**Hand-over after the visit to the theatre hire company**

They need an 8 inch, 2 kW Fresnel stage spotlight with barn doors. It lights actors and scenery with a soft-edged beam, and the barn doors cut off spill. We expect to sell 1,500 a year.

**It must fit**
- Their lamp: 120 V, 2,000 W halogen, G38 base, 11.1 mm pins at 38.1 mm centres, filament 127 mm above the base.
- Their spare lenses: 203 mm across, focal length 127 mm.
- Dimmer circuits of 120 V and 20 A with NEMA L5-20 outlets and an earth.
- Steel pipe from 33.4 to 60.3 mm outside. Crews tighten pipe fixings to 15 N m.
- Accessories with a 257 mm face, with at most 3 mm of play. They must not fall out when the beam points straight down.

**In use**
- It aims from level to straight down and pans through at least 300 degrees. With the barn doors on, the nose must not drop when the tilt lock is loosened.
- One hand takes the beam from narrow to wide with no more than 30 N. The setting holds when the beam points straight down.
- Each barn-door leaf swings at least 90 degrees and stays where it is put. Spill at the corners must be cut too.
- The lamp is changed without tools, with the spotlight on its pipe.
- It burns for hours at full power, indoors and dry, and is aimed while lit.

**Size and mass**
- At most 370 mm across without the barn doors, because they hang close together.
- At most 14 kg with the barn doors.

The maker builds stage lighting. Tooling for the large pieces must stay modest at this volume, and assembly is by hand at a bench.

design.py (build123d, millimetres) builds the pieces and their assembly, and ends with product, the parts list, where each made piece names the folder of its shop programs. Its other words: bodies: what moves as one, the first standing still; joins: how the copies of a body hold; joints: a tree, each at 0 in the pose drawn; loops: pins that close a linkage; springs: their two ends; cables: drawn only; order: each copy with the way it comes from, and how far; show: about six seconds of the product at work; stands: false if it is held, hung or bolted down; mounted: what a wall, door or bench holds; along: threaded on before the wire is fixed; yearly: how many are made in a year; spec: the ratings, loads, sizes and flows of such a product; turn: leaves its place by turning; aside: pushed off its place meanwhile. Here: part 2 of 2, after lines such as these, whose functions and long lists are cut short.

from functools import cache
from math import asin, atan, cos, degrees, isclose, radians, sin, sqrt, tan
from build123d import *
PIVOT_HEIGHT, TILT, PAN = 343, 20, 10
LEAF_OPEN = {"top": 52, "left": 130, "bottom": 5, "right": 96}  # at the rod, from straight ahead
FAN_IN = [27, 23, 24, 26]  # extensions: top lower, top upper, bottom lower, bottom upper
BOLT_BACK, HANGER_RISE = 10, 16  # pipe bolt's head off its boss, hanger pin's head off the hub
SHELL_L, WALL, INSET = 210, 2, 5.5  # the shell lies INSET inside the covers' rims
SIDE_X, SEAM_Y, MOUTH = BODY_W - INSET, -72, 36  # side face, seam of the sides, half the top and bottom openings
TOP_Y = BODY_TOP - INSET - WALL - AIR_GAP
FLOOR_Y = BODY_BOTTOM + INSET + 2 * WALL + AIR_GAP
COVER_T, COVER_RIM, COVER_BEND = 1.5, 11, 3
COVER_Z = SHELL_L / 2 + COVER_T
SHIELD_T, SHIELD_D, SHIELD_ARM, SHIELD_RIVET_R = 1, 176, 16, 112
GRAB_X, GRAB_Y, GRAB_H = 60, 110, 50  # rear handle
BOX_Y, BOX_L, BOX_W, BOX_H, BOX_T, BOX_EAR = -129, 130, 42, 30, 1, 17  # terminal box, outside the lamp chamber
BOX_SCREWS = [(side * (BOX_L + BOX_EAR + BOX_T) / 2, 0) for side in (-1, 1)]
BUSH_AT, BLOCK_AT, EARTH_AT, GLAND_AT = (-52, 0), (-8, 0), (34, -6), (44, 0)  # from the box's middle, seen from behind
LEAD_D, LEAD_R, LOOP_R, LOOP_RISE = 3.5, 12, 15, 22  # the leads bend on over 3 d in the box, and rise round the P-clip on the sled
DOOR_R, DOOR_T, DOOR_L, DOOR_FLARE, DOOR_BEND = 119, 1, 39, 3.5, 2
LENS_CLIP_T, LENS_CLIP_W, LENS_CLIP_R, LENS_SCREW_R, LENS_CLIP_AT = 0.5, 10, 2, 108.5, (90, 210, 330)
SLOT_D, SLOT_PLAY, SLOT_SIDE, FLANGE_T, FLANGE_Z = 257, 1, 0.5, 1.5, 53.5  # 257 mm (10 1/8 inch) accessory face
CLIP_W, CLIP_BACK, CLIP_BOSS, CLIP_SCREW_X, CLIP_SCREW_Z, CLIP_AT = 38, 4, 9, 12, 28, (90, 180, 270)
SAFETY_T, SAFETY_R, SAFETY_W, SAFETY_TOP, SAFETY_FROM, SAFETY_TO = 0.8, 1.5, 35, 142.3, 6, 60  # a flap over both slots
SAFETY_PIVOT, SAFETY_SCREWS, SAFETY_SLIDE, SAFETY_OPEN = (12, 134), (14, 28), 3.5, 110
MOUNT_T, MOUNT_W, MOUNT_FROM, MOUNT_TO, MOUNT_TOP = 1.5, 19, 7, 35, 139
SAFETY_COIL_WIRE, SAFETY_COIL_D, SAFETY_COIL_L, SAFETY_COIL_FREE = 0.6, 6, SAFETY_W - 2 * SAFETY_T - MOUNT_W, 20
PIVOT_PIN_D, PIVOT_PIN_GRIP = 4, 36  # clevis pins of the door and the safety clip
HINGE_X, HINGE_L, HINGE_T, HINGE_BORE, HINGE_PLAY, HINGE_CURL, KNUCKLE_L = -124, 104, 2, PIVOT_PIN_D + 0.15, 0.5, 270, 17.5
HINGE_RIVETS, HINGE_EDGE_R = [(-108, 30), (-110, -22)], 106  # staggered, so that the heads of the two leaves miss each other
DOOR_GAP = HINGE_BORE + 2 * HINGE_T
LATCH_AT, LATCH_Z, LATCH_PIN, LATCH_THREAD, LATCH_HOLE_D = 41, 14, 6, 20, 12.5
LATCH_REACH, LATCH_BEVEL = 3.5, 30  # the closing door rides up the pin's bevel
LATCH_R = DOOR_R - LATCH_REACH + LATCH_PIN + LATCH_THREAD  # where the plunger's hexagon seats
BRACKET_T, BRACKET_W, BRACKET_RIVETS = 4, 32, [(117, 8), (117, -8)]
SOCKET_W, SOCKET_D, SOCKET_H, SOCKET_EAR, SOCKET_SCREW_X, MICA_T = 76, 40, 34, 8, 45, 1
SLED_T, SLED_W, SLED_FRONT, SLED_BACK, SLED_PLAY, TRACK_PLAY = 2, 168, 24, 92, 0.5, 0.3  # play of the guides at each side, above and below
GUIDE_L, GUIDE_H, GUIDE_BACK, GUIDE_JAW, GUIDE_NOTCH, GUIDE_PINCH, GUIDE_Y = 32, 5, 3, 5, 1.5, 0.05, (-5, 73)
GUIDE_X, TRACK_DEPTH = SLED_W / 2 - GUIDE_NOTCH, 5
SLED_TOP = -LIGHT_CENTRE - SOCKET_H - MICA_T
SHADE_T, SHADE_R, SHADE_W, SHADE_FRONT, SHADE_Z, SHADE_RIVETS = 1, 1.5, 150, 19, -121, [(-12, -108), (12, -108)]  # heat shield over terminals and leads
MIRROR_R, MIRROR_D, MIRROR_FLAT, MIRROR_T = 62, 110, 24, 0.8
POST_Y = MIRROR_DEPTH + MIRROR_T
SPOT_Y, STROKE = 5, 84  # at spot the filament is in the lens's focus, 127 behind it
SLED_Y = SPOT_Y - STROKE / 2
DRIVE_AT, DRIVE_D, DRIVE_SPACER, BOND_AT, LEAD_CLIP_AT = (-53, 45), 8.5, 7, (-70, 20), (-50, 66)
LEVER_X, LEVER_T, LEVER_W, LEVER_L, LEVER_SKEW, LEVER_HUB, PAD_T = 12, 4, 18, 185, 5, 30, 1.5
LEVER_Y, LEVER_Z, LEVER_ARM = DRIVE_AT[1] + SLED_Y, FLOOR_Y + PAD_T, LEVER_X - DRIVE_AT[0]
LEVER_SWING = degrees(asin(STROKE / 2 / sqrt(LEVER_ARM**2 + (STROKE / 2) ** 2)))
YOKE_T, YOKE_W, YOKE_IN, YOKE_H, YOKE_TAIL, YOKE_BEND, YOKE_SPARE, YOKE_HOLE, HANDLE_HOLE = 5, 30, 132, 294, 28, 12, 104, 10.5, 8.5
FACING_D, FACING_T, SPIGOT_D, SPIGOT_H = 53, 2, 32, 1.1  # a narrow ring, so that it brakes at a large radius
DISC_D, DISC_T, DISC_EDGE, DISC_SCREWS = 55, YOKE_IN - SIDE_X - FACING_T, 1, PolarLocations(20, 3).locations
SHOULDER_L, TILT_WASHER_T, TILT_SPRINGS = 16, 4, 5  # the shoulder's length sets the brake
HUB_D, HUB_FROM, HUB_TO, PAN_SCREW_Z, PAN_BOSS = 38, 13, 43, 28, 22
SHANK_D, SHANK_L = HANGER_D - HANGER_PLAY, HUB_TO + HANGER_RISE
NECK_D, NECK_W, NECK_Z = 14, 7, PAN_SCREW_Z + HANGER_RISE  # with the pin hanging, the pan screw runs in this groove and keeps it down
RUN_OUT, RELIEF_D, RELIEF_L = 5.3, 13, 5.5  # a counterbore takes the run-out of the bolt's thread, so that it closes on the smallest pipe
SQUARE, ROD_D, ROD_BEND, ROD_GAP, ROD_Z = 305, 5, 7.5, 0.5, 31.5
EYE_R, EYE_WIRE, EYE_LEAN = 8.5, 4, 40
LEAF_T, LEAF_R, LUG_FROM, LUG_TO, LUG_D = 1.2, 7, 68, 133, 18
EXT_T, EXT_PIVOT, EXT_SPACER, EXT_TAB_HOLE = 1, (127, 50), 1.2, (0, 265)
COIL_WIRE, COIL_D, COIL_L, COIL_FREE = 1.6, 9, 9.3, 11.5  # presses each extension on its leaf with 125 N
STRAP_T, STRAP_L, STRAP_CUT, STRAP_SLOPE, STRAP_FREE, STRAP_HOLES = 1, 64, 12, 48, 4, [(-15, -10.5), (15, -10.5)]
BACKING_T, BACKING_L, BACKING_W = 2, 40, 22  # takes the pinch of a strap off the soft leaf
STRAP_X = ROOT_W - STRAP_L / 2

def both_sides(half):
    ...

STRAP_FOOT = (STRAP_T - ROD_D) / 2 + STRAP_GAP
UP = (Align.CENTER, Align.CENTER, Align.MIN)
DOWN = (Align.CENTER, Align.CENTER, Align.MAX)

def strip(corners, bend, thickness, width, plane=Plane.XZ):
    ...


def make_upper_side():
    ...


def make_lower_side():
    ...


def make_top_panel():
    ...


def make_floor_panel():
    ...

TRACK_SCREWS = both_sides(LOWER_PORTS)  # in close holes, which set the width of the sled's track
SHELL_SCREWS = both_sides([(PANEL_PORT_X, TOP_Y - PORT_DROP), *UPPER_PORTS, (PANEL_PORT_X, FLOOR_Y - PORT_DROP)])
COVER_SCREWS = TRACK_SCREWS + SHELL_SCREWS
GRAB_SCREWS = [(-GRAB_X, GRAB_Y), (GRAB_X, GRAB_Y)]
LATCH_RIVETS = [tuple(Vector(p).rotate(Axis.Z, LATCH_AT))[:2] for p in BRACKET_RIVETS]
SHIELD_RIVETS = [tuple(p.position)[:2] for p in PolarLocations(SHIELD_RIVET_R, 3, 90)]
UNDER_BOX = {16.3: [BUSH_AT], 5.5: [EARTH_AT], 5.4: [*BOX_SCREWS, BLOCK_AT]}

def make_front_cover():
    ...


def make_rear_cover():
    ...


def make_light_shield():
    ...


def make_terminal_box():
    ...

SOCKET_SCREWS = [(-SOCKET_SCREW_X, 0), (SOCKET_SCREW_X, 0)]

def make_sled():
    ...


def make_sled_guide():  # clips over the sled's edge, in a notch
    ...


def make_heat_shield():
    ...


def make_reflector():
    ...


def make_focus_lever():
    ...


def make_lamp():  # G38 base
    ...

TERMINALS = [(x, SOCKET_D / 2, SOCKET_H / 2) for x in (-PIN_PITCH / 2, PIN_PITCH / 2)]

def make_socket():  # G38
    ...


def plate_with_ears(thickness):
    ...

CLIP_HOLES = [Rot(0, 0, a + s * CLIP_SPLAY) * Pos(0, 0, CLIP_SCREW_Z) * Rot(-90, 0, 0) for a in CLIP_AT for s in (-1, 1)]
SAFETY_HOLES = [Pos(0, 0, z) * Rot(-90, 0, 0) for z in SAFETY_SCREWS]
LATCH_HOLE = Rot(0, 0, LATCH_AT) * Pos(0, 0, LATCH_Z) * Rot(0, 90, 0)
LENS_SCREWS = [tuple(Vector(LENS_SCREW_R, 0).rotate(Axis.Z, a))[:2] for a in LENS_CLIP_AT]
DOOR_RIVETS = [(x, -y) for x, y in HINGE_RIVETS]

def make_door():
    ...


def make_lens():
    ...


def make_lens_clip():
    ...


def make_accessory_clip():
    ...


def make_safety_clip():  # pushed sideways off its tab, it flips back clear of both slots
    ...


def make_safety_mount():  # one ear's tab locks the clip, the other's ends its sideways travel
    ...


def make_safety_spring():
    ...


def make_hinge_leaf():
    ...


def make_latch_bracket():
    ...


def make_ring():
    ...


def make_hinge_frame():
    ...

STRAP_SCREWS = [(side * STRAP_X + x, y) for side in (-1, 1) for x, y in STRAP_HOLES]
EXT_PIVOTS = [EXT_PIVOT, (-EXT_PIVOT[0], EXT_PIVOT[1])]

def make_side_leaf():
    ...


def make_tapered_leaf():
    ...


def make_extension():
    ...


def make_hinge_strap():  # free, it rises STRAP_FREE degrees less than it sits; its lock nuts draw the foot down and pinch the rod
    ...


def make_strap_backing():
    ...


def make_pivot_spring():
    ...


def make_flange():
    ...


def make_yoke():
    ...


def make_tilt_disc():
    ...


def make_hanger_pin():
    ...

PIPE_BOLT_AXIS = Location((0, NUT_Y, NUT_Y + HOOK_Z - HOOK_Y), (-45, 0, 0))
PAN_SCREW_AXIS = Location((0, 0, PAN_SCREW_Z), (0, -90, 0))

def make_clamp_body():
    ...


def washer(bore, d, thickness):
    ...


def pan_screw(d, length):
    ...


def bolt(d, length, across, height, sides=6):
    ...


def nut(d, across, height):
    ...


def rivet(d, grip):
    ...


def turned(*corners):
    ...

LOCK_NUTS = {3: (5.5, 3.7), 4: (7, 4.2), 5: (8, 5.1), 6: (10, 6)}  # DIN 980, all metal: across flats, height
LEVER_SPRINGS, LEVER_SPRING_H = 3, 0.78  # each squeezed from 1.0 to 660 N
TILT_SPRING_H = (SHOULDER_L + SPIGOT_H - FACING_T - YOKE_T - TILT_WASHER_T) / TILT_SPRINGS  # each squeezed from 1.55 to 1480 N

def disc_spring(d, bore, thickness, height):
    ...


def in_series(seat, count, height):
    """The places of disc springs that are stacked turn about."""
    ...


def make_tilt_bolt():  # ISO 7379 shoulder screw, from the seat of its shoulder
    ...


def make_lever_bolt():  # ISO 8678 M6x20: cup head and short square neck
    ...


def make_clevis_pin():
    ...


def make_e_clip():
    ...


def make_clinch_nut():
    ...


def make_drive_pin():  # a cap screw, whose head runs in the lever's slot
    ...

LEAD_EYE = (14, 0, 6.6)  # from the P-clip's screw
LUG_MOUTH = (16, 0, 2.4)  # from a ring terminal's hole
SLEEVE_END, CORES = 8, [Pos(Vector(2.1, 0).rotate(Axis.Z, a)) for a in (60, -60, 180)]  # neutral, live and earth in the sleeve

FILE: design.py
def make_lead_clip():
    with BuildPart() as clip:
        with Locations((-6, 0)):
            Box(18, 12, 1.6, align=(Align.MIN, Align.CENTER, Align.MIN))
        with Locations(Location(LEAD_EYE, (90, 0, 0))):
            Cylinder(6.6, 12)
            Hole(5)
        Hole(2.65)
    return clip.part


def make_plunger_body():
    with BuildPart() as body:
        add(bolt(12, LATCH_THREAD, 14, 7))
        Hole(LATCH_PIN / 2 + 0.03)
    return body.part

def make_plunger():
    with BuildPart() as plunger:
        tip = -LATCH_THREAD - LATCH_PIN
        add(turned((0, tip), (LATCH_PIN / 2, tip), (LATCH_PIN / 2, 7.3), (7.5, 7.3), (7.5, 36), (12.5, 37), (12.5, 51), (0, 51)))
        fillet(plunger.edges().group_by(Axis.Z)[-1], 6)
        split(bisect_by=Plane(Location((LATCH_PIN / 2 - 0.5, 0, tip), (0, LATCH_BEVEL, 0))))
    return plunger.part


def make_tilt_handle():
    with BuildPart() as handle:
        Cylinder(9, 24, align=UP)
        with BuildSketch(Plane.XY.offset(20)):
            SlotOverall(100, 20)
        extrude(amount=14)
        fillet(handle.edges().group_by(Axis.Z)[-1], 5)
        Cylinder(4, 20, align=DOWN)
    return handle.part


def make_rear_handle():
    with BuildPart() as handle:
        add(strip(both_sides([(GRAB_X, 0), (GRAB_X, GRAB_H - 8)]), 10, 16, 20))
        fillet(handle.edges().filter_by(Plane.XZ).filter_by(lambda e: e.center().Z > 1), 5)
        with Locations((-GRAB_X, 0), (GRAB_X, 0)):
            Cylinder(3, 12, align=UP, mode=Mode.SUBTRACT)
    return handle.part


def make_focus_knob():
    with BuildPart() as ball:
        with Locations((0, 0, 10)):
            Sphere(12.5)
        split(bisect_by=Plane.XY)
        Cylinder(3, 9, align=UP, mode=Mode.SUBTRACT)
    return ball.part


def make_gland():
    with BuildPart() as gland:
        add(bolt(20, 7, 24, 15))
        add(turned((0, 15), (11.5, 15), (11, 20), (7, 24), (0, 24)))
        Hole(5)
    return gland.part


BLOCK_L, BLOCK_FOOT, BLOCK_POLES, BLOCK_WIRE_Z = 20, 8, (-7.5, 7.5), 6


def make_terminal_block():
    with BuildPart() as block:
        Box(BLOCK_L, 26, 17, align=UP)
        with Locations((0, 0, 17)):
            CounterBoreHole(2.25, 4.3, 17 - BLOCK_FOOT)
            with GridLocations(BLOCK_L / 2, 2 * BLOCK_POLES[1], 2, 2):
                Hole(2.5, 3)
    return block.part


def make_lead_bush():
    return turned((5, -7), (8, -7), (8, 0), (10, 0), (10, 3), (9, 4), (6, 4), (5, 3))


def make_earth_lug():
    with BuildPart() as lug:
        with BuildSketch():
            SlotCenterPoint((2.25, 0), (0, 0), 8.5)
        extrude(amount=1.7)
        with Locations(Location((8, 0, 2.4), (0, 90, 0))):
            Cylinder(2.4, 8, align=UP)
        Hole(2.65)
    return lug.part


def make_plug():
    with BuildPart() as plug:
        add(turned((0, 0), (12, 0), (21, 18), (21, 68), (0, 68)))
        with Locations((0, 0, 68)), PolarLocations(11.5, 3):
            Box(1.6, 8, 18, align=UP)
    return plug.part


# ---- Where things are
FLIP = Rot(180, 0, 0)
YOKE_AT = Pos(0, 0, PIVOT_HEIGHT)
CLAMP = YOKE_AT * Pos(0, 0, YOKE_H) * Rot(0, 0, PAN)
HEAD = YOKE_AT * Rot(90 + TILT, 0, 0)
PLAN = HEAD * Rot(-90, 0, 0)  # x right, y back, z up
SIDES = [HEAD, HEAD * Rot(0, 180, 0)]
DISCS = [side * Location(Plane.YZ.offset(SIDE_X)) for side in SIDES]
FRONT, REAR = [side * Pos(0, 0, COVER_Z) for side in SIDES]
INSIDE = Pos(0, 0, -COVER_T)
DOOR_AT = FRONT * Pos(0, 0, DOOR_GAP)
SEAT = DOOR_AT * Pos(0, 0, DOOR_T)
HINGE_AXIS = FRONT * Pos(HINGE_X, 0, DOOR_GAP / 2) * Rot(-90, 0, 0)
LATCH = DOOR_AT * LATCH_HOLE * Pos(0, 0, LATCH_R)
SAFETY = DOOR_AT * Location(Plane(origin=(0, 0, 0), x_dir=(0, 0, 1), z_dir=(0, 1, 0)))
SAFETY_AXIS = SAFETY * Pos(SAFETY_PIVOT[0], MOUNT_W / 2, SAFETY_PIVOT[1]) * Rot(-90, 0, 0)
CLEVIS_PINS = [*[HINGE_AXIS * end * Pos(0, 0, HINGE_L / 2) for end in (Pos(), FLIP)], SAFETY_AXIS * Pos(0, 0, SAFETY_COIL_L + SAFETY_T)]
BARN = DOOR_AT * Pos(0, 0, FLANGE_Z)
SLED = PLAN * Pos(0, SLED_Y, 0)
DECK = SLED * Pos(0, 0, SLED_TOP)
DRIVE, BOND, LEAD_CLIP = DECK * Pos(*DRIVE_AT), DECK * Pos(*BOND_AT), DECK * Location(LEAD_CLIP_AT, 90)
GUIDES = [DECK * Pos(side * GUIDE_X, y, -SLED_T / 2) * Rot(90, 0, 90 - side * 90) for side in (-1, 1) for y in GUIDE_Y]
UNDER_DECK = Pos(0, 0, -SLED_T) * FLIP
SOCKET = DECK * Pos(0, 0, MICA_T)
MIRROR = SLED * Location(Plane.XZ.offset(-POST_Y))
LEVER = PLAN * Pos(LEVER_X, LEVER_Y, LEVER_Z)
UNDER_FLOOR = LEVER * Pos(0, 0, -PAD_T - WALL) * FLIP
GRIP = LEVER * Rot(0, 0, LEVER_SKEW) * Pos(0, LEVER_L, 0)
BOX = REAR * Pos(0, BOX_Y)
GLAND, BLOCK, EARTH = BOX * Pos(*GLAND_AT, BOX_H), BOX * Pos(*BLOCK_AT), BOX * Pos(*EARTH_AT)
BUSH = BOX * Pos(*BUSH_AT) * INSIDE * FLIP
LUGS = [EARTH * Pos(0, 0, 0.6) * Rot(0, 0, 190), EARTH * Pos(0, 0, 2.3) * Rot(0, 0, 150), BOND * Pos(0, 0, 0.6) * Rot(0, 0, 90)]
CLIP_EYE = LEAD_CLIP * Pos(LEAD_EYE) * Rot(-90, 0, 180)
PLUG = Pos(140, 640, 21) * Rot(-90, 0, 0)
LEAVES = {name: BARN * Rot(0, 0, 90 * n) * Pos(0, SQUARE / 2, ROD_Z) * Rot(90 - angle, 0, 0) for n, (name, angle) in enumerate(LEAF_OPEN.items())}
LEAF_BACK = Pos(0, 0, -ROD_D / 2 - LEAF_T)
PIVOTS = [LEAVES[name] * Pos(x, y, -ROD_D / 2) for name in ("top", "bottom") for x, y in EXT_PIVOTS]
LIFTS = [0, EXT_SPACER] * 2  # the second extension of a leaf lies over the first
TURNED_OVER = Pos(0, 0, EXT_T) * Rot(0, 180, 0)
EXTENSIONS = [pivot * Pos(0, 0, lift) * (Rot(0, 0, -fan) * TURNED_OVER if lift else Rot(0, 0, fan)) for pivot, lift, fan in zip(PIVOTS, LIFTS, FAN_IN)]
STACKS = [pivot * Pos(0, 0, lift + EXT_T) for pivot, lift in zip(PIVOTS, LIFTS)]
CORNER = (SQUARE / 2 - ROD_BEND) * sqrt(2) + ROD_BEND
EYES = [BARN * Rot(0, 0, a) * Pos(CORNER, 0, ROD_Z) * Rot(0, EYE_LEAN, 0) * Pos((ROD_D + EYE_WIRE) / 2 + EYE_R, 0, 0) for a in (225, 315)]

PIPE_BOLT = CLAMP * PIPE_BOLT_AXIS * FLIP * Pos(0, 0, BOLT_BACK)
PAN_SCREW = CLAMP * PAN_SCREW_AXIS * Pos(0, 0, SHANK_D / 2 + 20)
UNDER_YOKE = YOKE_AT * Pos(0, 0, YOKE_H - YOKE_T) * FLIP
OUTSIDE_YOKE = [disc * Pos(0, 0, DISC_T + FACING_T + YOKE_T) for disc in DISCS]
DISC_SEATS = [disc * place * Pos(0, 0, -WALL) * FLIP for disc in DISCS for place in DISC_SCREWS]
DOOR_SCREWS = [DOOR_AT * place * Pos(0, 0, sqrt((DOOR_R - DOOR_T) ** 2 - 4**2)) * FLIP for place in CLIP_HOLES + SAFETY_HOLES]


def at(frame, places, z=0):
    return [frame * Pos(x, y, z) for x, y in places]


if __name__ == "__main__":
    upper_side, lower_side, tilt_disc, hinge_leaf = make_upper_side(), make_lower_side(), make_tilt_disc(), make_hinge_leaf()
    lens_clip, accessory_clip, strap = make_lens_clip(), make_accessory_clip(), make_hinge_strap()
    side_leaf, tapered_leaf, extension = make_side_leaf(), make_tapered_leaf(), make_extension()
    cover_screw, m3x6, m3x10, m4x8, m4x10, m5x10 = [pan_screw(*size) for size in ((4.2, 16), (3, 6), (3, 10), (4, 8), (4, 10), (5, 10))]
    m3_nut, m4_nut, m5_nut, m6_nut = [nut(d, *size) for d, size in LOCK_NUTS.items()]
    backing, toothed_washer, large_washer, guide, clinch_nut = make_strap_backing(), washer(5.3, 10, 0.6), washer(6.4, 18, 1.6), make_sled_guide(), make_clinch_nut()
    tilt_spring, lever_spring = disc_spring(20, 10.2, 1.1, TILT_SPRING_H), disc_spring(12.5, 6.2, 0.7, LEVER_SPRING_H)
    assembly = Compound(children=[
        CLAMP * make_clamp_body(),  # Clamp body-1
        PIPE_BOLT * bolt(12, 80, 13, 12, 4),  # Pipe bolt-1
        PAN_SCREW * bolt(6, 20, 7, 6, 4),  # Pan screw-1
        CLAMP * make_hanger_pin(),  # Hanger pin-1
        YOKE_AT * make_yoke(),  # Yoke-1
        UNDER_YOKE * washer(13, 25.4, 3.4),  # Yoke washer-1
        UNDER_YOKE * Pos(0, 0, 3.4) * bolt(12, 25, 18, 7.5),  # Yoke bolt-1
        *[place * Pos(0, 0, DISC_T) * washer(SPIGOT_D + 0.5, FACING_D, FACING_T) for place in DISCS],  # Tilt facing
        OUTSIDE_YOKE[0] * washer(8.4, 24, 2),  # Handle washer-1
        OUTSIDE_YOKE[0] * Pos(0, 0, 2) * Rot(0, 0, -55) * make_tilt_handle(),  # Tilt handle-1
        OUTSIDE_YOKE[1] * washer(10.5, 28, TILT_WASHER_T),  # Tilt washer-1
        *[place * tilt_spring for place in in_series(OUTSIDE_YOKE[1] * Pos(0, 0, TILT_WASHER_T), TILT_SPRINGS, TILT_SPRING_H)],  # Tilt spring
        DISCS[1] * Pos(0, 0, DISC_T + SPIGOT_H) * make_tilt_bolt(),  # Tilt bolt-1
        *[place * tilt_disc for place in DISCS],  # Tilt disc
        *[place * toothed_washer for place in DISC_SEATS],  # Disc washer
        *[place * Pos(0, 0, 0.6) * m5x10 for place in DISC_SEATS],  # Disc screw
        *[place * upper_side for place in SIDES],  # Upper side
        *[place * lower_side for place in SIDES],  # Lower side
        HEAD * Pos(0, TOP_Y, 0) * make_top_panel(),  # Top panel-1
        HEAD * Pos(0, FLOOR_Y, 0) * make_floor_panel(),  # Floor panel-1
        FRONT * make_front_cover(),  # Front cover-1
        REAR * make_rear_cover(),  # Rear cover-1
        *[place * cover_screw for place in at(FRONT, COVER_SCREWS) + at(REAR, COVER_SCREWS)],  # Cover screw
        REAR * INSIDE * Pos(0, 0, -SHIELD_T) * make_light_shield(),  # Light shield-1
        *[place * rivet(4, COVER_T + SHIELD_T) for place in at(REAR, SHIELD_RIVETS)],  # Shield rivet
        REAR * Pos(0, GRAB_Y) * make_rear_handle(),  # Rear handle-1
        *[place * FLIP * large_washer for place in at(REAR * INSIDE, GRAB_SCREWS)],  # Rear handle washer
        *[place * FLIP * pan_screw(6, 12) for place in at(REAR * INSIDE, GRAB_SCREWS, -1.6)],  # Rear handle screw
        BOX * make_terminal_box(),  # Terminal box-1
        *[place * washer(4.3, 8, 0.5) for place in at(BOX, BOX_SCREWS, BOX_T)],  # Box washer
        *[place * m4x8 for place in at(BOX, BOX_SCREWS, BOX_T + 0.5)],  # Box screw
        *[place * FLIP * clinch_nut for place in at(BOX * INSIDE, UNDER_BOX[5.4])],  # Box nut
        BLOCK * make_terminal_block(),  # Terminal block-1
        BLOCK * Pos(0, 0, BLOCK_FOOT) * pan_screw(4, 12),  # Block screw-1
        BUSH * make_lead_bush(),  # Lead bush-1
        BOX * Pos(*BUSH_AT) * nut(16, 19, 2.8),  # Bush nut-1
        GLAND * make_gland(),  # Cable gland-1
        GLAND * Pos(0, 0, -BOX_T) * FLIP * nut(20, 24, 3),  # Gland nut-1
        *[place * pan_screw(5, 12) for place in (EARTH * INSIDE * FLIP, BOND * UNDER_DECK)],  # Earth screw
        *[place * toothed_washer for place in (EARTH, BOND)],  # Earth washer
        *[place * make_earth_lug() for place in LUGS],  # Earth lug
        *[place * Pos(0, 0, 1.7) * m5_nut for place in LUGS[1:]],  # Earth nut
        PLUG * make_plug(),  # Plug-1
        SLED * make_sled(),  # Sled-1
        *[place * guide for place in GUIDES],  # Sled guide
        SLED * make_heat_shield(),  # Heat shield-1
        *[place * rivet(4, SHADE_T + SLED_T) for place in at(MIRROR, SHADE_RIVETS, SHADE_T)],  # Heat shield rivet
        DRIVE * UNDER_DECK * washer(5.3, 10, DRIVE_SPACER),  # Drive spacer-1
        DRIVE * UNDER_DECK * Pos(0, 0, DRIVE_SPACER) * make_drive_pin(),  # Drive pin-1
        DRIVE * m5_nut,  # Drive nut-1
        LEAD_CLIP * make_lead_clip(),  # Lead clip-1
        LEAD_CLIP * UNDER_DECK * m5x10,  # Lead clip screw-1
        LEAD_CLIP * Pos(0, 0, 1.6) * m5_nut,  # Lead clip nut-1
        DECK * plate_with_ears(MICA_T),  # Insulator-1
        SOCKET * make_socket(),  # Socket-1
        *[place * pan_screw(4, 16) for place in at(SOCKET, SOCKET_SCREWS, SOCKET_EAR)],  # Socket screw
        *[place * UNDER_DECK * clinch_nut for place in at(DECK, SOCKET_SCREWS)],  # Socket nut
        SLED * make_lamp(),  # Lamp-1
        MIRROR * make_reflector(),  # Reflector-1
        MIRROR * Pos(0, 0, MIRROR_T) * m4x8,  # Reflector screw-1
        MIRROR * UNDER_DECK * m4_nut,  # Reflector nut-1
        LEVER * make_focus_lever(),  # Focus lever-1
        LEVER * Pos(0, 0, -PAD_T) * washer(6.4, LEVER_HUB, PAD_T),  # Focus facing-1
        UNDER_FLOOR * large_washer,  # Lever washer-1
        LEVER * Pos(0, 0, LEVER_T) * make_lever_bolt(),  # Lever bolt-1
        *[place * lever_spring for place in in_series(UNDER_FLOOR * Pos(0, 0, 1.6), LEVER_SPRINGS, LEVER_SPRING_H)],  # Lever spring
        UNDER_FLOOR * Pos(0, 0, 1.6 + LEVER_SPRINGS * LEVER_SPRING_H) * m6_nut,  # Tension nut-1
        GRIP * Pos(0, 0, LEVER_T) * make_focus_knob(),  # Focus knob-1
        GRIP * FLIP * pan_screw(6, 12),  # Knob screw-1
        DOOR_AT * make_door(),  # Door-1
        SEAT * make_lens(),  # Lens-1
        *[SEAT * Rot(0, 0, a) * lens_clip for a in LENS_CLIP_AT],  # Lens clip
        *[place * m3x6 for place in at(SEAT, LENS_SCREWS, LENS_CLIP_T)],  # Lens screw
        *[place * FLIP * m3_nut for place in at(DOOR_AT, LENS_SCREWS)],  # Lens nut
        *[DOOR_AT * Rot(0, 0, a) * accessory_clip for a in CLIP_AT],  # Accessory clip
        *[place * m4x10 for place in DOOR_SCREWS[:6]],  # Clip screw
        SAFETY * make_safety_mount(),  # Safety mount-1
        SAFETY * Pos(0, SAFETY_COIL_L / 2, 0) * make_safety_clip(),  # Safety clip-1
        SAFETY_AXIS * make_safety_spring(),  # Safety spring-1
        *[place * m4x10 for place in DOOR_SCREWS[6:]],  # Safety screw
        *[DOOR_AT * place * Pos(0, 0, DOOR_R + MOUNT_T) * m4_nut for place in SAFETY_HOLES],  # Safety nut
        *[place * hinge_leaf for place in (FRONT, DOOR_AT * FLIP)],  # Hinge leaf
        *[place * rivet(4, HINGE_T + COVER_T) for place in at(FRONT, HINGE_RIVETS, HINGE_T)],  # Hinge rivet
        *[place * rivet(4, HINGE_T + DOOR_T) for place in at(SEAT, DOOR_RIVETS)],  # Door rivet
        *[place * make_clevis_pin() for place in CLEVIS_PINS],  # Hinge pin
        *[place * Pos(0, 0, -PIVOT_PIN_GRIP - 0.6) * make_e_clip() for place in CLEVIS_PINS],  # E-clip
        FRONT * Rot(0, 0, LATCH_AT) * make_latch_bracket(),  # Latch bracket-1
        *[place * rivet(4, BRACKET_T + COVER_T) for place in at(FRONT, LATCH_RIVETS, BRACKET_T)],  # Bracket rivet
        LATCH * make_plunger_body(),  # Latch body-1
        LATCH * make_plunger(),  # Latch pin-1
        LATCH * Pos(0, 0, -BRACKET_T) * FLIP * nut(12, 18, 6),  # Latch nut-1
        BARN * make_flange(),  # Flange-1
        BARN * Pos(0, 0, FLANGE_T) * make_ring(),  # Ring-1
        BARN * Pos(0, 0, ROD_Z) * make_hinge_frame(),  # Hinge frame-1
        *[place * Torus(EYE_R, EYE_WIRE / 2) for place in EYES],  # Safety eye
        *[LEAVES[name] * LEAF_BACK * tapered_leaf for name in ("top", "bottom")],  # Tapered leaf
        *[LEAVES[name] * LEAF_BACK * side_leaf for name in ("left", "right")],  # Side leaf
        *[leaf * Pos(x, 0, 0) * strap for leaf in LEAVES.values() for x in (-STRAP_X, STRAP_X)],  # Hinge strap
        *[leaf * LEAF_BACK * Pos(x, 0, -BACKING_T) * backing for leaf in LEAVES.values() for x in (-STRAP_X, STRAP_X)],  # Strap backing
        *[place * m3x10 for leaf in LEAVES.values() for place in at(leaf, STRAP_SCREWS, STRAP_FOOT + STRAP_T / 2)],  # Strap screw
        *[place * FLIP * m3_nut for leaf in LEAVES.values() for place in at(leaf * LEAF_BACK, STRAP_SCREWS, -BACKING_T)],  # Strap nut
        *[place * extension for place in EXTENSIONS],  # Extension
        *[place * washer(5.3, 20, EXT_SPACER) for place in PIVOTS[1::2]],  # Spacer washer
        *[place * washer(5.3, 25, PAD_T) for place in STACKS],  # Pivot washer
        *[place * Pos(0, 0, PAD_T) * make_pivot_spring() for place in STACKS],  # Pivot spring
        *[place * Pos(0, 0, PAD_T + COIL_L) * pan_screw(5, 25) for place in STACKS],  # Pivot screw
        *[place * Pos(0, 0, -LEAF_T) * FLIP * m5_nut for place in PIVOTS],  # Pivot nut
    ])


def point(frame, *xyz):
    return tuple((frame * Pos(*xyz or (0, 0, 0))).position)


def way(frame, *xyz):
    return tuple(Vector(point(frame, *xyz or (0, 0, 1))) - frame.position)


def copies(piece, *numbers):
    return [f"{piece}-{n}" for n in (range(numbers[0], numbers[1] + 1) if numbers[1:] else range(1, numbers[0] + 1))]


def ones(*pieces):
    return [f"{piece}-1" for piece in pieces]


def each(count, *pieces):
    return [copy for piece in pieces for copy in copies(piece, count)]


def put(names, frame, travel, *xyz):
    return {"put": [names] if isinstance(names, str) else names, "from": way(frame, *xyz), "travel": travel}


def made(folder, material, finish="black paint", **more):
    return {"folder": folder, "material": material, "finish": finish, **more}


def bought(name, finish="zinc steel", **more):
    return {"bought": name, "finish": finish, **more}


def thread(male, d, pitch, start, end):
    return [{"male": male, "d": d, "pitch": pitch, "from": [0, 0, start], "to": [0, 0, end]}]


def lock_nut(d, finish="zinc steel"):
    pitch = {3: 0.5, 4: 0.7, 5: 0.8, 6: 1}[d]
    return bought(f"all-metal lock nut DIN 980 M{d}", finish, material="steel", threads=thread(False, d, pitch, 0, LOCK_NUTS[d][1]))


def lead(finish, *through):
    return {"d": LEAD_D, "finish": finish, "through": through}


def on_arc(body, place, radius, *angles):
    """Points of a lead that passes a place along z and bends toward its x; negative angles lie before it."""
    stations = [place * Pos(radius, 0, 0) * Rot(0, a, 0) * Pos(-radius, 0, 0) for a in angles]
    return [[body, point(station), way(station)] for station in stations]


def in_sleeve(core=Pos()):
    """The sleeve, or one of its three leads, from the terminal box through the bush to the far side of the sled's P-clip."""
    return [[body, point(place * core, 0, 0, z), way(place)] for body, place in (("tilt", BUSH), ("sled", CLIP_EYE)) for z in (-SLEEVE_END, SLEEVE_END)]


def lamp_lead(n):
    """From the terminal block in an arch to the bush, and from the P-clip in an open loop to the socket."""
    arch = BUSH * CORES[n] * Pos(0, 0, -SLEEVE_END) * Rot(0, 0, (10, -10)[n])
    loop = CLIP_EYE * CORES[n] * Pos(0, 0, SLEEVE_END) * Rot(0, 0, LOOP_RISE)
    return [at_block(-1, n), *on_arc("tilt", arch, LEAD_R, -150, -100, -50), *in_sleeve(CORES[n]), *on_arc("sled", loop, LOOP_R, 60, 120, 180),
            ["sled", point(SOCKET * Pos(TERMINALS[n]), 0, 6, 0), way(SOCKET, 0, -1, 0)]]


def at_block(side, n):
    return ["tilt", point(BLOCK, side * BLOCK_L / 2, BLOCK_POLES[n], BLOCK_WIRE_Z), way(BLOCK, -1, 0, 0)]

def at_lug(body, lug, sense):
    return [body, point(lug, *LUG_MOUTH), way(lug, sense, 0, 0)]


def joint(name, kind, on, frame, *axis, **more):
    return {"name": name, "type": kind, "on": on, "moves": name, "at": point(frame), "axis": way(frame, *axis), **more}


def screws_at(*places):
    """Screws one extrusion to the front cover before the next is put on."""
    return put([f"Cover screw-{COVER_SCREWS.index(place) + 1}" for place in places], HEAD, 20)


def pinned(n):
    return [put(f"Hinge pin-{n}", CLEVIS_PINS[n - 1], PIVOT_PIN_GRIP + 4), put(f"E-clip-{n}", CLEVIS_PINS[n - 1], 10, -1, 0, 0)]


def leaf_steps(n, name):
    """Builds a leaf with its extensions, and straps it to its rod."""
    leaf, first = LEAVES[name], LEAF_COPY[name]
    steps = []
    if name in ("top", "bottom"):
        inner = [{"put": [first]}]
        for k in (n + 1, n + 2):
            inner += [put(f"Spacer washer-{k // 2}", leaf, 10)] * (k % 2 == 0)
            inner += [put(f"{piece}-{k}", leaf, 25) for piece in ("Extension", "Pivot washer", "Pivot spring", "Pivot screw")]
            inner += [put(f"Pivot nut-{k}", leaf, 10, 0, 0, -1)]
        steps, first = [{"group": name, "steps": inner}], f"@{name}"
    straps = [{"put": [f"Hinge strap-{2 * n + k}"], "path": [way(leaf, inward, 0, 0), way(leaf, 0, 0, 8)]} for k, inward in ((1, 15), (2, -15))]
    return steps + [put(first, leaf, 30, 0, 1, 0), *straps, put(copies("Strap backing", 2 * n + 1, 2 * n + 2), leaf, 4, 0, 0, -1),
                    put(copies("Strap screw", 4 * n + 1, 4 * n + 4), leaf, 12), put(copies("Strap nut", 4 * n + 1, 4 * n + 4), leaf, 6, 0, 0, -1)]


LEAF_COPY = {"top": "Tapered leaf-1", "left": "Side leaf-1", "bottom": "Tapered leaf-2", "right": "Side leaf-2"}
LUGS_CLEAR = {"left leaf": 50 - LEAF_OPEN["left"], "right leaf": 50 - LEAF_OPEN["right"]}  # side leaves straight ahead: the others fold between them
WIDE_OPEN = {"top leaf": 100 - LEAF_OPEN["top"], "bottom leaf": 100 - LEAF_OPEN["bottom"]}
LEAF_RANGE = {"top": [-140, 84], "left": [-169, 38.5], "bottom": [-93, 131], "right": [-135, 72.5]}  # each alone, from folded in to folded back; opposite leaves meet tip to tip
FAN_RANGE = [[-28, 158], [-31.5, 112.5], [-31, 117], [-28.5, 85]]
PAN_LOCK = 180 * (SHANK_D - NECK_D)  # turns the pan screw on from the shank to the floor of the groove
DC01, S355, EXTRUSION, SHEET = "steel DC01", "structural steel S355", "aluminium 6063-T6", "aluminium 5052-H32"
BLACK = "blackened steel"
FROM_GLAND = ["tilt", point(GLAND, 0, 0, -7), way(GLAND, 0, 0, -1)]
PLUNGER = "index plunger M12x1.5, bevelled pin 6 keyed against turning, travel 6, long steel knob"
HOT_WIRE = "glass braid over PTFE, nickel-plated 2.5 mm2, 250 C"

product = {
    "name": "8 inch Fresnel stage spotlight with barn doors",
    "yearly": 1500,
    "stands": False,
    "mounted": ["Clamp body-1"],
    "pieces": {
        "Clamp body": made("clamp_body", "ductile iron"),
        "Hanger pin": made("hanger_pin", "free-cutting steel 11SMnPb30", "zinc steel"),
        "Yoke": made("yoke", S355),
        "Tilt disc": made("tilt_disc", "free-cutting steel 11SMnPb30", "zinc steel"),
        "Upper side": made("upper_side", EXTRUSION),
        "Lower side": made("lower_side", EXTRUSION),
        "Top panel": made("top_panel", EXTRUSION),
        "Floor panel": made("floor_panel", EXTRUSION),
        "Front cover": made("front_cover", DC01),
        "Rear cover": made("rear_cover", DC01),
        "Light shield": made("light_shield", DC01),
        "Terminal box": made("terminal_box", DC01),
        "Sled": made("sled", DC01),
        "Sled guide": made("sled_guide", "PTFE", "white plastic"),
        "Heat shield": made("heat_shield", SHEET, "aluminium"),
        "Reflector": made("reflector", "aluminium 1050-H14", "polished aluminium"),
        "Focus lever": made("focus_lever", S355, "zinc steel"),
        "Door": made("door", DC01),
        "Lens clip": made("lens_clip", "stainless spring steel 301", "stainless steel"),
        "Accessory clip": made("accessory_clip", "aluminium A380"),
        "Safety clip": made("safety_clip", "steel C45", BLACK),
        "Safety mount": made("safety_mount", DC01, BLACK),
        "Safety spring": made("safety_spring", "stainless steel 304", "stainless steel"),
        "Hinge leaf": made("hinge_leaf", "mild steel S235", "zinc steel"),
        "Latch bracket": made("latch_bracket", "mild steel S235"),
        "Flange": made("flange", DC01),
        "Ring": made("ring", DC01),
        "Hinge frame": made("hinge_frame", S355),
        "Tapered leaf": made("tapered_leaf", SHEET),
        "Side leaf": made("side_leaf", SHEET),
        "Extension": made("extension", SHEET),
        "Hinge strap": made("hinge_strap", "steel C45", BLACK),
        "Strap backing": made("strap_backing", S355, BLACK),
        "Pivot spring": made("pivot_spring", "stainless steel 304", "stainless steel"),
        "Lens": bought("Fresnel lens 203 mm, focal length 127 mm, borosilicate", "clear", material="glass", grams=650),
        "Lamp": bought("tungsten-halogen lamp G38, 120 V 2000 W", "clear", material="quartz glass", grams=130),
        "Socket": bought("porcelain lampholder G38 with lever clamp and screw terminals, 250 V 25 A", "white", material="porcelain", grams=260),
        "Insulator": bought("mica insulator for a G38 lampholder", "grey", material="mica", grams=10),
        "Plug": bought("locking plug NEMA L5-20P, 125 V 20 A", "black plastic", material="PA6", grams=110),
        "Cable gland": bought("brass cable gland M20 x 1.5, cable 7 to 13 mm, silicone seal", "nickel-plated", material="brass", threads=thread(True, 20, 1.5, 0, -7)),
        "Gland nut": bought("hex lock nut M20x1.5", "nickel-plated", material="brass", threads=thread(False, 20, 1.5, 0, 3)),
        "Terminal block": bought("porcelain terminal block, 2 poles, 4 mm2, 450 V 32 A", "white", material="porcelain", grams=20),
        "Lead bush": bought("steatite lead-through bush M16x1.5, bore 10", "white", material="porcelain", threads=thread(True, 16, 1.5, 0, -7)),
        "Bush nut": bought("hex lock nut M16x1.5", "nickel-plated", material="brass", threads=thread(False, 16, 1.5, 0, 2.8)),
        "Rear handle": bought("heat-proof bridge handle, 120 mm centres, brass inserts M6, 220 C", "black plastic", material="PPS-GF40", grams=90,
                              threads=[{**thread(False, 6, 1, 0, 12)[0], "from": [x, 0, 0], "to": [x, 0, 12]} for x in (-GRAB_X, GRAB_X)]),
        "Hinge pin": bought("grooved clevis pin 4 x 38, grip 36", material="steel"),
        "Earth lug": bought("bare ring terminal 4 mm2, M5", "tin", material="copper"),
        "Lead clip": bought("steel P-clip 10 mm with glass-cloth lining, band 12 wide, M5", material="steel"),
        "Drive spacer": bought("steel round spacer M5 x 7, outside 10", material="steel"),
        "Yoke washer": bought("wedge-locking washer pair M12, 13 x 25.4 x 3.4", BLACK, material="steel"),
        "Latch body": bought(PLUNGER, BLACK, material="steel", threads=thread(True, 12, 1.5, -1, -LATCH_THREAD)),
        "Latch pin": bought(PLUNGER, BLACK, material="steel"),
        "Tilt handle": bought("phenolic T-handle 100 mm, steel stud M8x20", "black plastic", material="bakelite", grams=60, threads=thread(True, 8, 1.25, 0, -20)),
        "Focus knob": bought("ball knob with brass insert DIN 319 E25, M6, black", "black plastic", material="bakelite", threads=thread(False, 6, 1, 0, 9)),
        "Pipe bolt": bought("square head set screw DIN 479 M12x80", BLACK, material="steel", threads=thread(True, 12, 1.75, -RUN_OUT, -80)),
        "Pan screw": bought("square head set screw DIN 479 M6x20", BLACK, material="steel", threads=thread(True, 6, 1, 0, -20)),
        "Safety eye": bought("welded steel ring 4 x 13", "black paint", material="mild steel"),
        "Lever bolt": bought("carriage bolt with short square neck ISO 8678 M6x20, 8.8", material="steel", threads=thread(True, 6, 1, -5, -20)),
        "Lever spring": bought("disc spring 12.5 x 6.2 x 0.7, free height 1.0, drawn as squeezed to 660 N", BLACK, material="spring steel"),
        "Tilt spring": bought("disc spring 20 x 10.2 x 1.1, free height 1.55, drawn as squeezed to 1480 N", BLACK, material="spring steel"),
        "Tilt bolt": bought("shoulder screw 10 x 16, M8, ISO 7379, 12.9", BLACK, material="alloy steel 12.9", threads=thread(True, 8, 1.25, -2.8, -13)),
        "Tilt washer": bought("hardened washer DIN 6340 M10, 10.5 x 28 x 4", BLACK, material="steel"),
        "Handle washer": bought("large or penny washer ISO7093 M8, 24 x 2, zinc steel", material="mild steel"),
        "Focus facing": bought("brake lining washer 30 x 6.4 x 1.5, 250 C", "dark grey", material="phenolic laminate"),
        "Tilt facing": bought("brake lining washer 53 x 32.5 x 2, 250 C", "dark grey", material="phenolic laminate"),
        **{piece: bought("large or penny washer ISO7093 M6, 18 x 1.6, zinc steel", material="mild steel") for piece in ("Lever washer", "Rear handle washer")},
        "Pivot washer": bought("large or penny washer M5, 25 x 1.5, zinc steel", material="mild steel"),
        "Spacer washer": bought("large or penny washer M5, 20 x 1.2, zinc steel", material="mild steel"),
        **{piece: bought("toothed lock washer DIN 6798 A M5", material="steel") for piece in ("Earth washer", "Disc washer")},
        "Box washer": bought("toothed lock washer DIN 6798 A M4", material="steel"),
        **{f"{piece} nut": lock_nut(d) for piece, d in {
            "Lens": 3, "Reflector": 4, "Safety": 4, "Pivot": 5, "Earth": 5, "Drive": 5, "Lead clip": 5, "Tension": 6}.items()},
        "Strap nut": lock_nut(3, BLACK),
        **{piece: bought(name) for piece, name in {
            "Socket nut": "CLINCH M4", "Box nut": "CLINCH M4", "Block screw": "ISO7045 M4x12", "Rear handle screw": "ISO7045 M6x12", "Disc screw": "ISO7045 M5x10",
            "Earth screw": "ISO7045 M5x12", "Drive pin": "ISO4762 M5x16", "Lead clip screw": "ISO7045 M5x10", "Socket screw": "ISO7045 M4x16",
            "Reflector screw": "ISO7045 M4x8", "Knob screw": "ISO7045 M6x12", "Lens screw": "ISO7045 M3x6",
            "Clip screw": "ISO7045 M4x10", "Safety screw": "ISO7045 M4x10", "Hinge rivet": "RIVET 4x3.5", "Door rivet": "RIVET 4x3",
            "Heat shield rivet": "RIVET 4x3", "Bracket rivet": "RIVET 4x5.5", "Pivot screw": "ISO7045 M5x25"}.items()},
        **{piece: bought(name, BLACK) for piece, name in {
            "Cover screw": "TAPPING 4.2x16", "Shield rivet": "RIVET 4x2.5", "Strap screw": "ISO7045 M3x10",
            "Box screw": "ISO7045 M4x8", "E-clip": "DIN6799 3.2", "Latch nut": "ISO4035 M12x1.5", "Yoke bolt": "ISO4017 M12x25"}.items()},
    },
    "bodies": {
        "clamp": ones("Clamp body", "Plug"),
        "pipe bolt": ["Pipe bolt-1"],
        "pan screw": ["Pan screw-1"],
        "pan": ones("Hanger pin", "Yoke", "Yoke washer", "Yoke bolt", "Tilt washer", "Handle washer"),
        "tilt": ones("Tilt bolt", "Top panel", "Floor panel", "Front cover", "Rear cover", "Light shield", "Rear handle", "Terminal box", "Terminal block",
                     "Block screw", "Lead bush", "Bush nut", "Cable gland", "Gland nut", "Earth screw", "Earth washer", "Earth nut", "Focus facing",
                     "Lever washer", "Hinge leaf", "Latch bracket", "Latch body", "Latch nut")
        + each(2, "Tilt disc", "Tilt facing", "Upper side", "Lower side", "Earth lug", "Hinge rivet", "Bracket rivet", "Hinge pin", "E-clip",
               "Rear handle washer", "Rear handle screw", "Box washer", "Box screw")
        + each(3, "Shield rivet", "Box nut") + each(6, "Disc screw", "Disc washer") + copies("Cover screw", 28)
        + copies("Tilt spring", TILT_SPRINGS) + copies("Lever spring", LEVER_SPRINGS),
        "tilt handle": ["Tilt handle-1"],
        "focus": ones("Focus lever", "Lever bolt", "Tension nut", "Focus knob", "Knob screw"),
        "sled": ones("Sled", "Drive pin", "Drive spacer", "Drive nut", "Insulator", "Socket", "Lamp", "Reflector", "Reflector screw", "Reflector nut",
                     "Lead clip", "Lead clip screw", "Lead clip nut", "Heat shield") + each(2, "Socket screw", "Socket nut", "Heat shield rivet")
        + copies("Sled guide", 4) + ["Earth screw-2", "Earth washer-2", "Earth lug-3", "Earth nut-2"],
        "latch": ["Latch pin-1"],
        "door": ones("Door", "Lens", "Safety mount", "Safety spring") + each(2, "Safety screw", "Safety nut", "Door rivet")
        + each(3, "Lens clip", "Lens screw", "Lens nut", "Accessory clip") + copies("Clip screw", 6) + ["Hinge leaf-2"],
        "safety clip": ["Safety clip-1", "Hinge pin-3", "E-clip-3"],
        "barn doors": ones("Flange", "Ring", "Hinge frame") + copies("Safety eye", 2),
        **{f"{name} leaf": [LEAF_COPY[name]] + [f"{piece}-{2 * n + k}" for piece in ("Hinge strap", "Strap backing") for k in (1, 2)]
           + [f"Strap {piece}-{4 * n + k}" for piece in ("screw", "nut") for k in (1, 2, 3, 4)]
           + [f"Pivot {piece}-{k}" for piece in ("washer", "spring", "screw", "nut") for k in (n + 1, n + 2) if n % 2 == 0]
           + [f"Spacer washer-{n // 2 + 1}"] * (n % 2 == 0) for n, name in enumerate(LEAVES)},
        **{f"extension {k}": [f"Extension-{k}"] for k in (1, 2, 3, 4)},
    },
    "joins": [
        ["Lamp-1", "Socket-1", "clamp"],
        ["Flange-1", "Ring-1", "weld"], ["Hinge frame-1", "Ring-1", "weld"],  # TIG tacks
        *[[eye, "Hinge frame-1", "weld"] for eye in copies("Safety eye", 2)],
        *[[name, "Sled-1", "press"] for name in copies("Socket nut", 2)], *[[name, "Rear cover-1", "press"] for name in copies("Box nut", 3)],
    ],
    "joints": [
        joint("pipe bolt", "screw", "clamp", PIPE_BOLT, pitch=1.75, range=[-2300, 14600], comes_out=True),
        joint("pan screw", "screw", "clamp", PAN_SCREW, pitch=1, range=[-PAN_LOCK, 4900], after={"pan.slide": -HANGER_RISE}, comes_out=True),
        joint("pan", "turn-slide", "clamp", CLAMP, range=[-HANGER_RISE, 4], after={"pan screw": 180}, holds_by=["Pan screw-1", "Hanger pin-1"]),
        # The left pivot's springs, squeezed 1.6 mm, brake with 11 N m against 8.6 N m of nose at most; the handle on the right locks it
        joint("tilt", "hinge", "pan", YOKE_AT, 1, 0, 0, range=[-58, 206], after={"tilt handle": 90, "top leaf": -LEAF_OPEN["top"]},
              holds_by=["Yoke-1", "Tilt facing-1"]),
        joint("tilt handle", "screw", "tilt", DISCS[0], pitch=1.25, range=[0, 3600], comes_out=True),
        joint("focus", "hinge", "tilt", LEVER, range=[-LEVER_SWING, LEVER_SWING], holds_by=["Focus lever-1", "Focus facing-1"]),
        joint("sled", "slide", "tilt", SLED, 0, -1, 0, range=[-STROKE / 2, STROKE / 2]),
        joint("latch", "slide", "tilt", LATCH, range=[0, LATCH_PIN]),
        # The latch holds it shut; open, it swings free
        joint("door", "hinge", "tilt", HINGE_AXIS, 0, 0, -1, range=[0, 108], after={"latch": LATCH_PIN}, holds_by=["Latch pin-1", "Door-1"]),
        joint("safety clip", "turn-slide", "door", SAFETY_AXIS, 0, 0, -1, range={"slide": [0, SAFETY_SLIDE], "turn": [0, SAFETY_OPEN]},
              after={"safety clip.slide": SAFETY_SLIDE}, holds_by=["Safety mount-1", "Safety clip-1"]),
        # The set also lifts out of its three clips once the safety clip is flipped back
        joint("barn doors", "hinge", "door", BARN, holds_by=["Safety clip-1", "Flange-1"]),
        *[joint(f"{name} leaf", "hinge", "barn doors", LEAVES[name], -1, 0, 0, range=LEAF_RANGE[name], after=(LUGS_CLEAR, WIDE_OPEN)[n % 2],
                holds_by=[f"Hinge strap-{2 * n + 1}", "Hinge frame-1"]) for n, name in enumerate(LEAVES)],
        *[joint(f"extension {k + 1}", "hinge", ("top leaf", "bottom leaf")[k // 2], PIVOTS[k], 0, 0, (-1, 1)[k % 2], range=FAN_RANGE[k],
                holds_by=[f"Pivot washer-{k + 1}", f"Extension-{k + 1}"]) for k in range(4)],
    ],
    "loops": [{"between": ["focus", "sled"], "type": "slot", "at": point(SLED, *DRIVE_AT, LEVER_Z + LEVER_T / 2), "axis": way(PLAN), "along": way(PLAN, 1, 0, 0)}],
    "springs": [{"copy": "Safety spring-1", "from": ["door", point(SAFETY_AXIS)], "to": ["safety clip", point(SAFETY_AXIS, 0, 0, SAFETY_COIL_L)]}],
    "cables": [  # fed from a dimmer with a 20 A breaker; the cord ends in the terminal box, and the sleeved lamp leads have slack for the stroke
        {"d": 10, "finish": "black silicone",
         "through": [["tilt", point(GLAND, 0, 0, -7), way(GLAND)], ["tilt", point(GLAND, 0, 0, 24), way(GLAND)], ["clamp", point(PLUG), way(PLUG)]]},
        *[lead(f"{colour} silicone", FROM_GLAND, at_block(1, n)) for n, colour in enumerate(("white", "black"))],
        lead("green silicone", FROM_GLAND, *on_arc("tilt", LUGS[0] * Pos(LUG_MOUTH) * Rot(90, -90, 0), LEAD_R, -180, -135, -90, -45, 0)),
        {"d": 9.5, "finish": "white glass-fibre sleeving", "through": in_sleeve()},
        *[lead(f"{colour} {HOT_WIRE}", *lamp_lead(n)) for n, colour in enumerate(("white", "black"))],
        lead(f"green {HOT_WIRE}", at_lug("tilt", LUGS[1], 1), ["tilt", point(BLOCK, 0, 0, BOX_H - 8), way(BLOCK, -1, 0, 0)],
             *in_sleeve(CORES[2]), at_lug("sled", LUGS[2], -1)),
    ],
    "order": [  # the user fits the lamp, tilted through the open door, and drops the barn doors in past the opened safety clip
        {"group": "carriage", "steps": [
            {"put": ["Sled-1"]}, put(copies("Socket nut", 2), UNDER_FLOOR, 5), put(["Drive spacer-1", "Lead clip screw-1", "Earth screw-2"], UNDER_FLOOR, 15),
            put("Drive pin-1", UNDER_FLOOR, 20),
            *[put(name, PLAN, 15) for name in ("Drive nut-1", "Lead clip-1", "Lead clip nut-1", "Earth washer-2", "Earth lug-3", "Earth nut-2")],
            put("Heat shield-1", MIRROR, 10), put(copies("Heat shield rivet", 2), MIRROR, 10),
            put("Reflector-1", MIRROR, 10), put("Reflector screw-1", MIRROR, 10), put("Reflector nut-1", REAR, 10),
            put("Insulator-1", MIRROR, 50), put("Socket-1", MIRROR, 55), put(copies("Socket screw", 2), PLAN, 20),
            *[put(f"Sled guide-{n + 1}", guide, 10, 1, 0, 0) for n, guide in enumerate(GUIDES)]]},
        {"group": "floor", "steps": [
            {"put": ["Floor panel-1"]}, *[put(name, PLAN, 30) for name in ones("Focus facing", "Focus lever", "Lever bolt")],
            *[put(name, UNDER_FLOOR, 20) for name in ("Lever washer-1", *copies("Lever spring", LEVER_SPRINGS), "Tension nut-1")], put("@carriage", PLAN, 20)]},
        *[{"group": f"side {n + 1}", "steps": [
            {"put": [f"Upper side-{n + 1}"]}, put(f"Tilt disc-{n + 1}", disc, 10),
            *[put(copies(piece, 3 * n + 1, 3 * n + 3), disc, 12, 0, 0, -1) for piece in ("Disc washer", "Disc screw")]]} for n, disc in enumerate(DISCS)],
        {"group": "rear", "steps": [
            {"put": ["Rear cover-1"]}, put(copies("Box nut", 3), HEAD, 5), put("Light shield-1", HEAD, 20), put(copies("Shield rivet", 3), REAR, 10),
            put("Rear handle-1", REAR, 10), put(copies("Rear handle washer", 2), HEAD, 15), put([*copies("Rear handle screw", 2), "Lead bush-1", "Earth screw-1"], HEAD, 15),
            *[put(name, REAR, 15) for name in (*ones("Bush nut", "Terminal block", "Block screw", "Earth washer"), *copies("Earth lug", 2), "Earth nut-1")]]},
        {"group": "box", "steps": [{"put": ["Terminal box-1"]}, put("Cable gland-1", REAR, 10), put("Gland nut-1", HEAD, 30)]},
        {"group": "lens door", "steps": [
            {"put": ["Door-1"]}, put("Hinge leaf-2", REAR, 10), put(copies("Door rivet", 2), HEAD, 45),
            *[put(f"Accessory clip-{n + 1}", DOOR_AT * Rot(0, 0, a), 25, 0, 1, 0) for n, a in enumerate(CLIP_AT)], put("Safety mount-1", SAFETY, 10),
            *[{"put": [name], "path": [way(place, 0, 0, 25), way(HEAD, 0, 0, 60)]} for name, place in zip(copies("Clip screw", 6) + copies("Safety screw", 2), DOOR_SCREWS)],
            put(copies("Safety nut", 2), SAFETY, 20),
            put("Lens-1", HEAD, 65), put(copies("Lens clip", 3), HEAD, 65), put(copies("Lens screw", 3), HEAD, 65), put(copies("Lens nut", 3), REAR, 8)]},
        {"group": "barn door set", "steps": [
            {"put": ["Ring-1"]}, put("Flange-1", REAR, 10), put("Hinge frame-1", HEAD, 10), put(copies("Safety eye", 2), REAR, 20),
            *[step for n, name in enumerate(LEAVES) for step in leaf_steps(n, name)]]},
        {"put": ["Front cover-1"]}, put("Latch bracket-1", HEAD, 10), put(copies("Bracket rivet", 2), HEAD, 10),
        put("Hinge leaf-1", HEAD, 10), put(copies("Hinge rivet", 2), REAR, 10),
        put(copies("Lower side", 2), REAR, 20), screws_at(*TRACK_SCREWS),
        put("@floor", REAR, SHELL_L + 10), screws_at(*SHELL_SCREWS[4:6]), put("Lamp-1", PLAN, 35),
        put("@side 1", REAR, SHELL_L + 10), screws_at(*SHELL_SCREWS[1:4]), put("@side 2", REAR, SHELL_L + 10), screws_at(*SHELL_SCREWS[6:9]),
        put("Top panel-1", REAR, SHELL_L + 10), screws_at(SHELL_SCREWS[0], SHELL_SCREWS[-1]),
        put("@rear", REAR, SHELL_L), put(copies("Cover screw", 15, 28), REAR, 20), put("@box", REAR, 25),
        put(copies("Box washer", 2), REAR, 10), put(copies("Box screw", 2), REAR, 10),
        put("Tilt facing-1", DISCS[0], 10), put("Tilt facing-2", DISCS[1], 10), put("Yoke-1", YOKE_AT, 200),
        put("Handle washer-1", DISCS[0], 10), put("Tilt handle-1", DISCS[0], 25),
        *[put(name, DISCS[1], 35) for name in ("Tilt washer-1", *copies("Tilt spring", TILT_SPRINGS), "Tilt bolt-1")],
        put("Focus knob-1", PLAN, 10), put("Knob screw-1", UNDER_FLOOR, 15), put("Plug-1", PLUG, 20),
        put(ones("Latch body", "Latch pin"), LATCH, 30), put("Latch nut-1", LATCH, 25, 0, 0, -1),
        {**put("@lens door", HEAD, 40), "aside": {"Latch pin-1": way(LATCH, 0, 0, LATCH_PIN)}}, *pinned(1), *pinned(2),
        {"group": "C-clamp", "steps": [
            {"put": ["Clamp body-1"]}, {"put": ["Hanger pin-1"], "path": [way(CLAMP, 0, 0, HUB_TO + 0.5), way(CLAMP, 40, 0, 0)]},
            put("Pan screw-1", PAN_SCREW, 20), put("Pipe bolt-1", PIPE_BOLT, 60)]},

        put("@C-clamp", YOKE_AT, 10), put("Yoke washer-1", UNDER_YOKE, 10), put("Yoke bolt-1", UNDER_YOKE, 30),
        put("@barn door set", HEAD, SLOT_D, 0, 1, 0),
        put("Safety spring-1", SAFETY, 25),  # on a short slave pin, which the clevis pin pushes out
        {"put": ["Safety clip-1"], "path": [way(SAFETY, 0, -SAFETY_SLIDE, 0), way(SAFETY, 0, 0, 35)]}, *pinned(3),
    ],
    "show": [
        {"light": True, "seconds": 0.5},
        {"move": {"tilt handle": 90, "pan screw": 180, "pan.slide": -HANGER_RISE}, "seconds": 0.5},
        {"move": {"pan.turn": 25, "tilt": -25}, "seconds": 1.2},
        {"move": {"tilt handle": 0, "pan screw": -PAN_LOCK, "focus": -LEVER_SWING}, "seconds": 0.6},
        {"move": {"focus": LEVER_SWING}, "seconds": 0.8},
        {"move": {"left leaf": -60, "right leaf": -25, "top leaf": -25, "bottom leaf": 22}, "seconds": 1},
        {"move": {f"extension {k}": 30 for k in (1, 2, 3, 4)}, "seconds": 0.7},
        {"move": {"barn doors": 45}, "seconds": 0.8},
    ],
    "spec": {"volts": 120, "watts": 2000, "ip": 20, "work": [{"drive": "focus", "by": "hand", "out": "sled", "travel": STROKE}],
             "loads": [{"joint": "pipe bolt", "newton_metres": 15}, {"joint": "tilt handle", "newton_metres": 6}]},
}
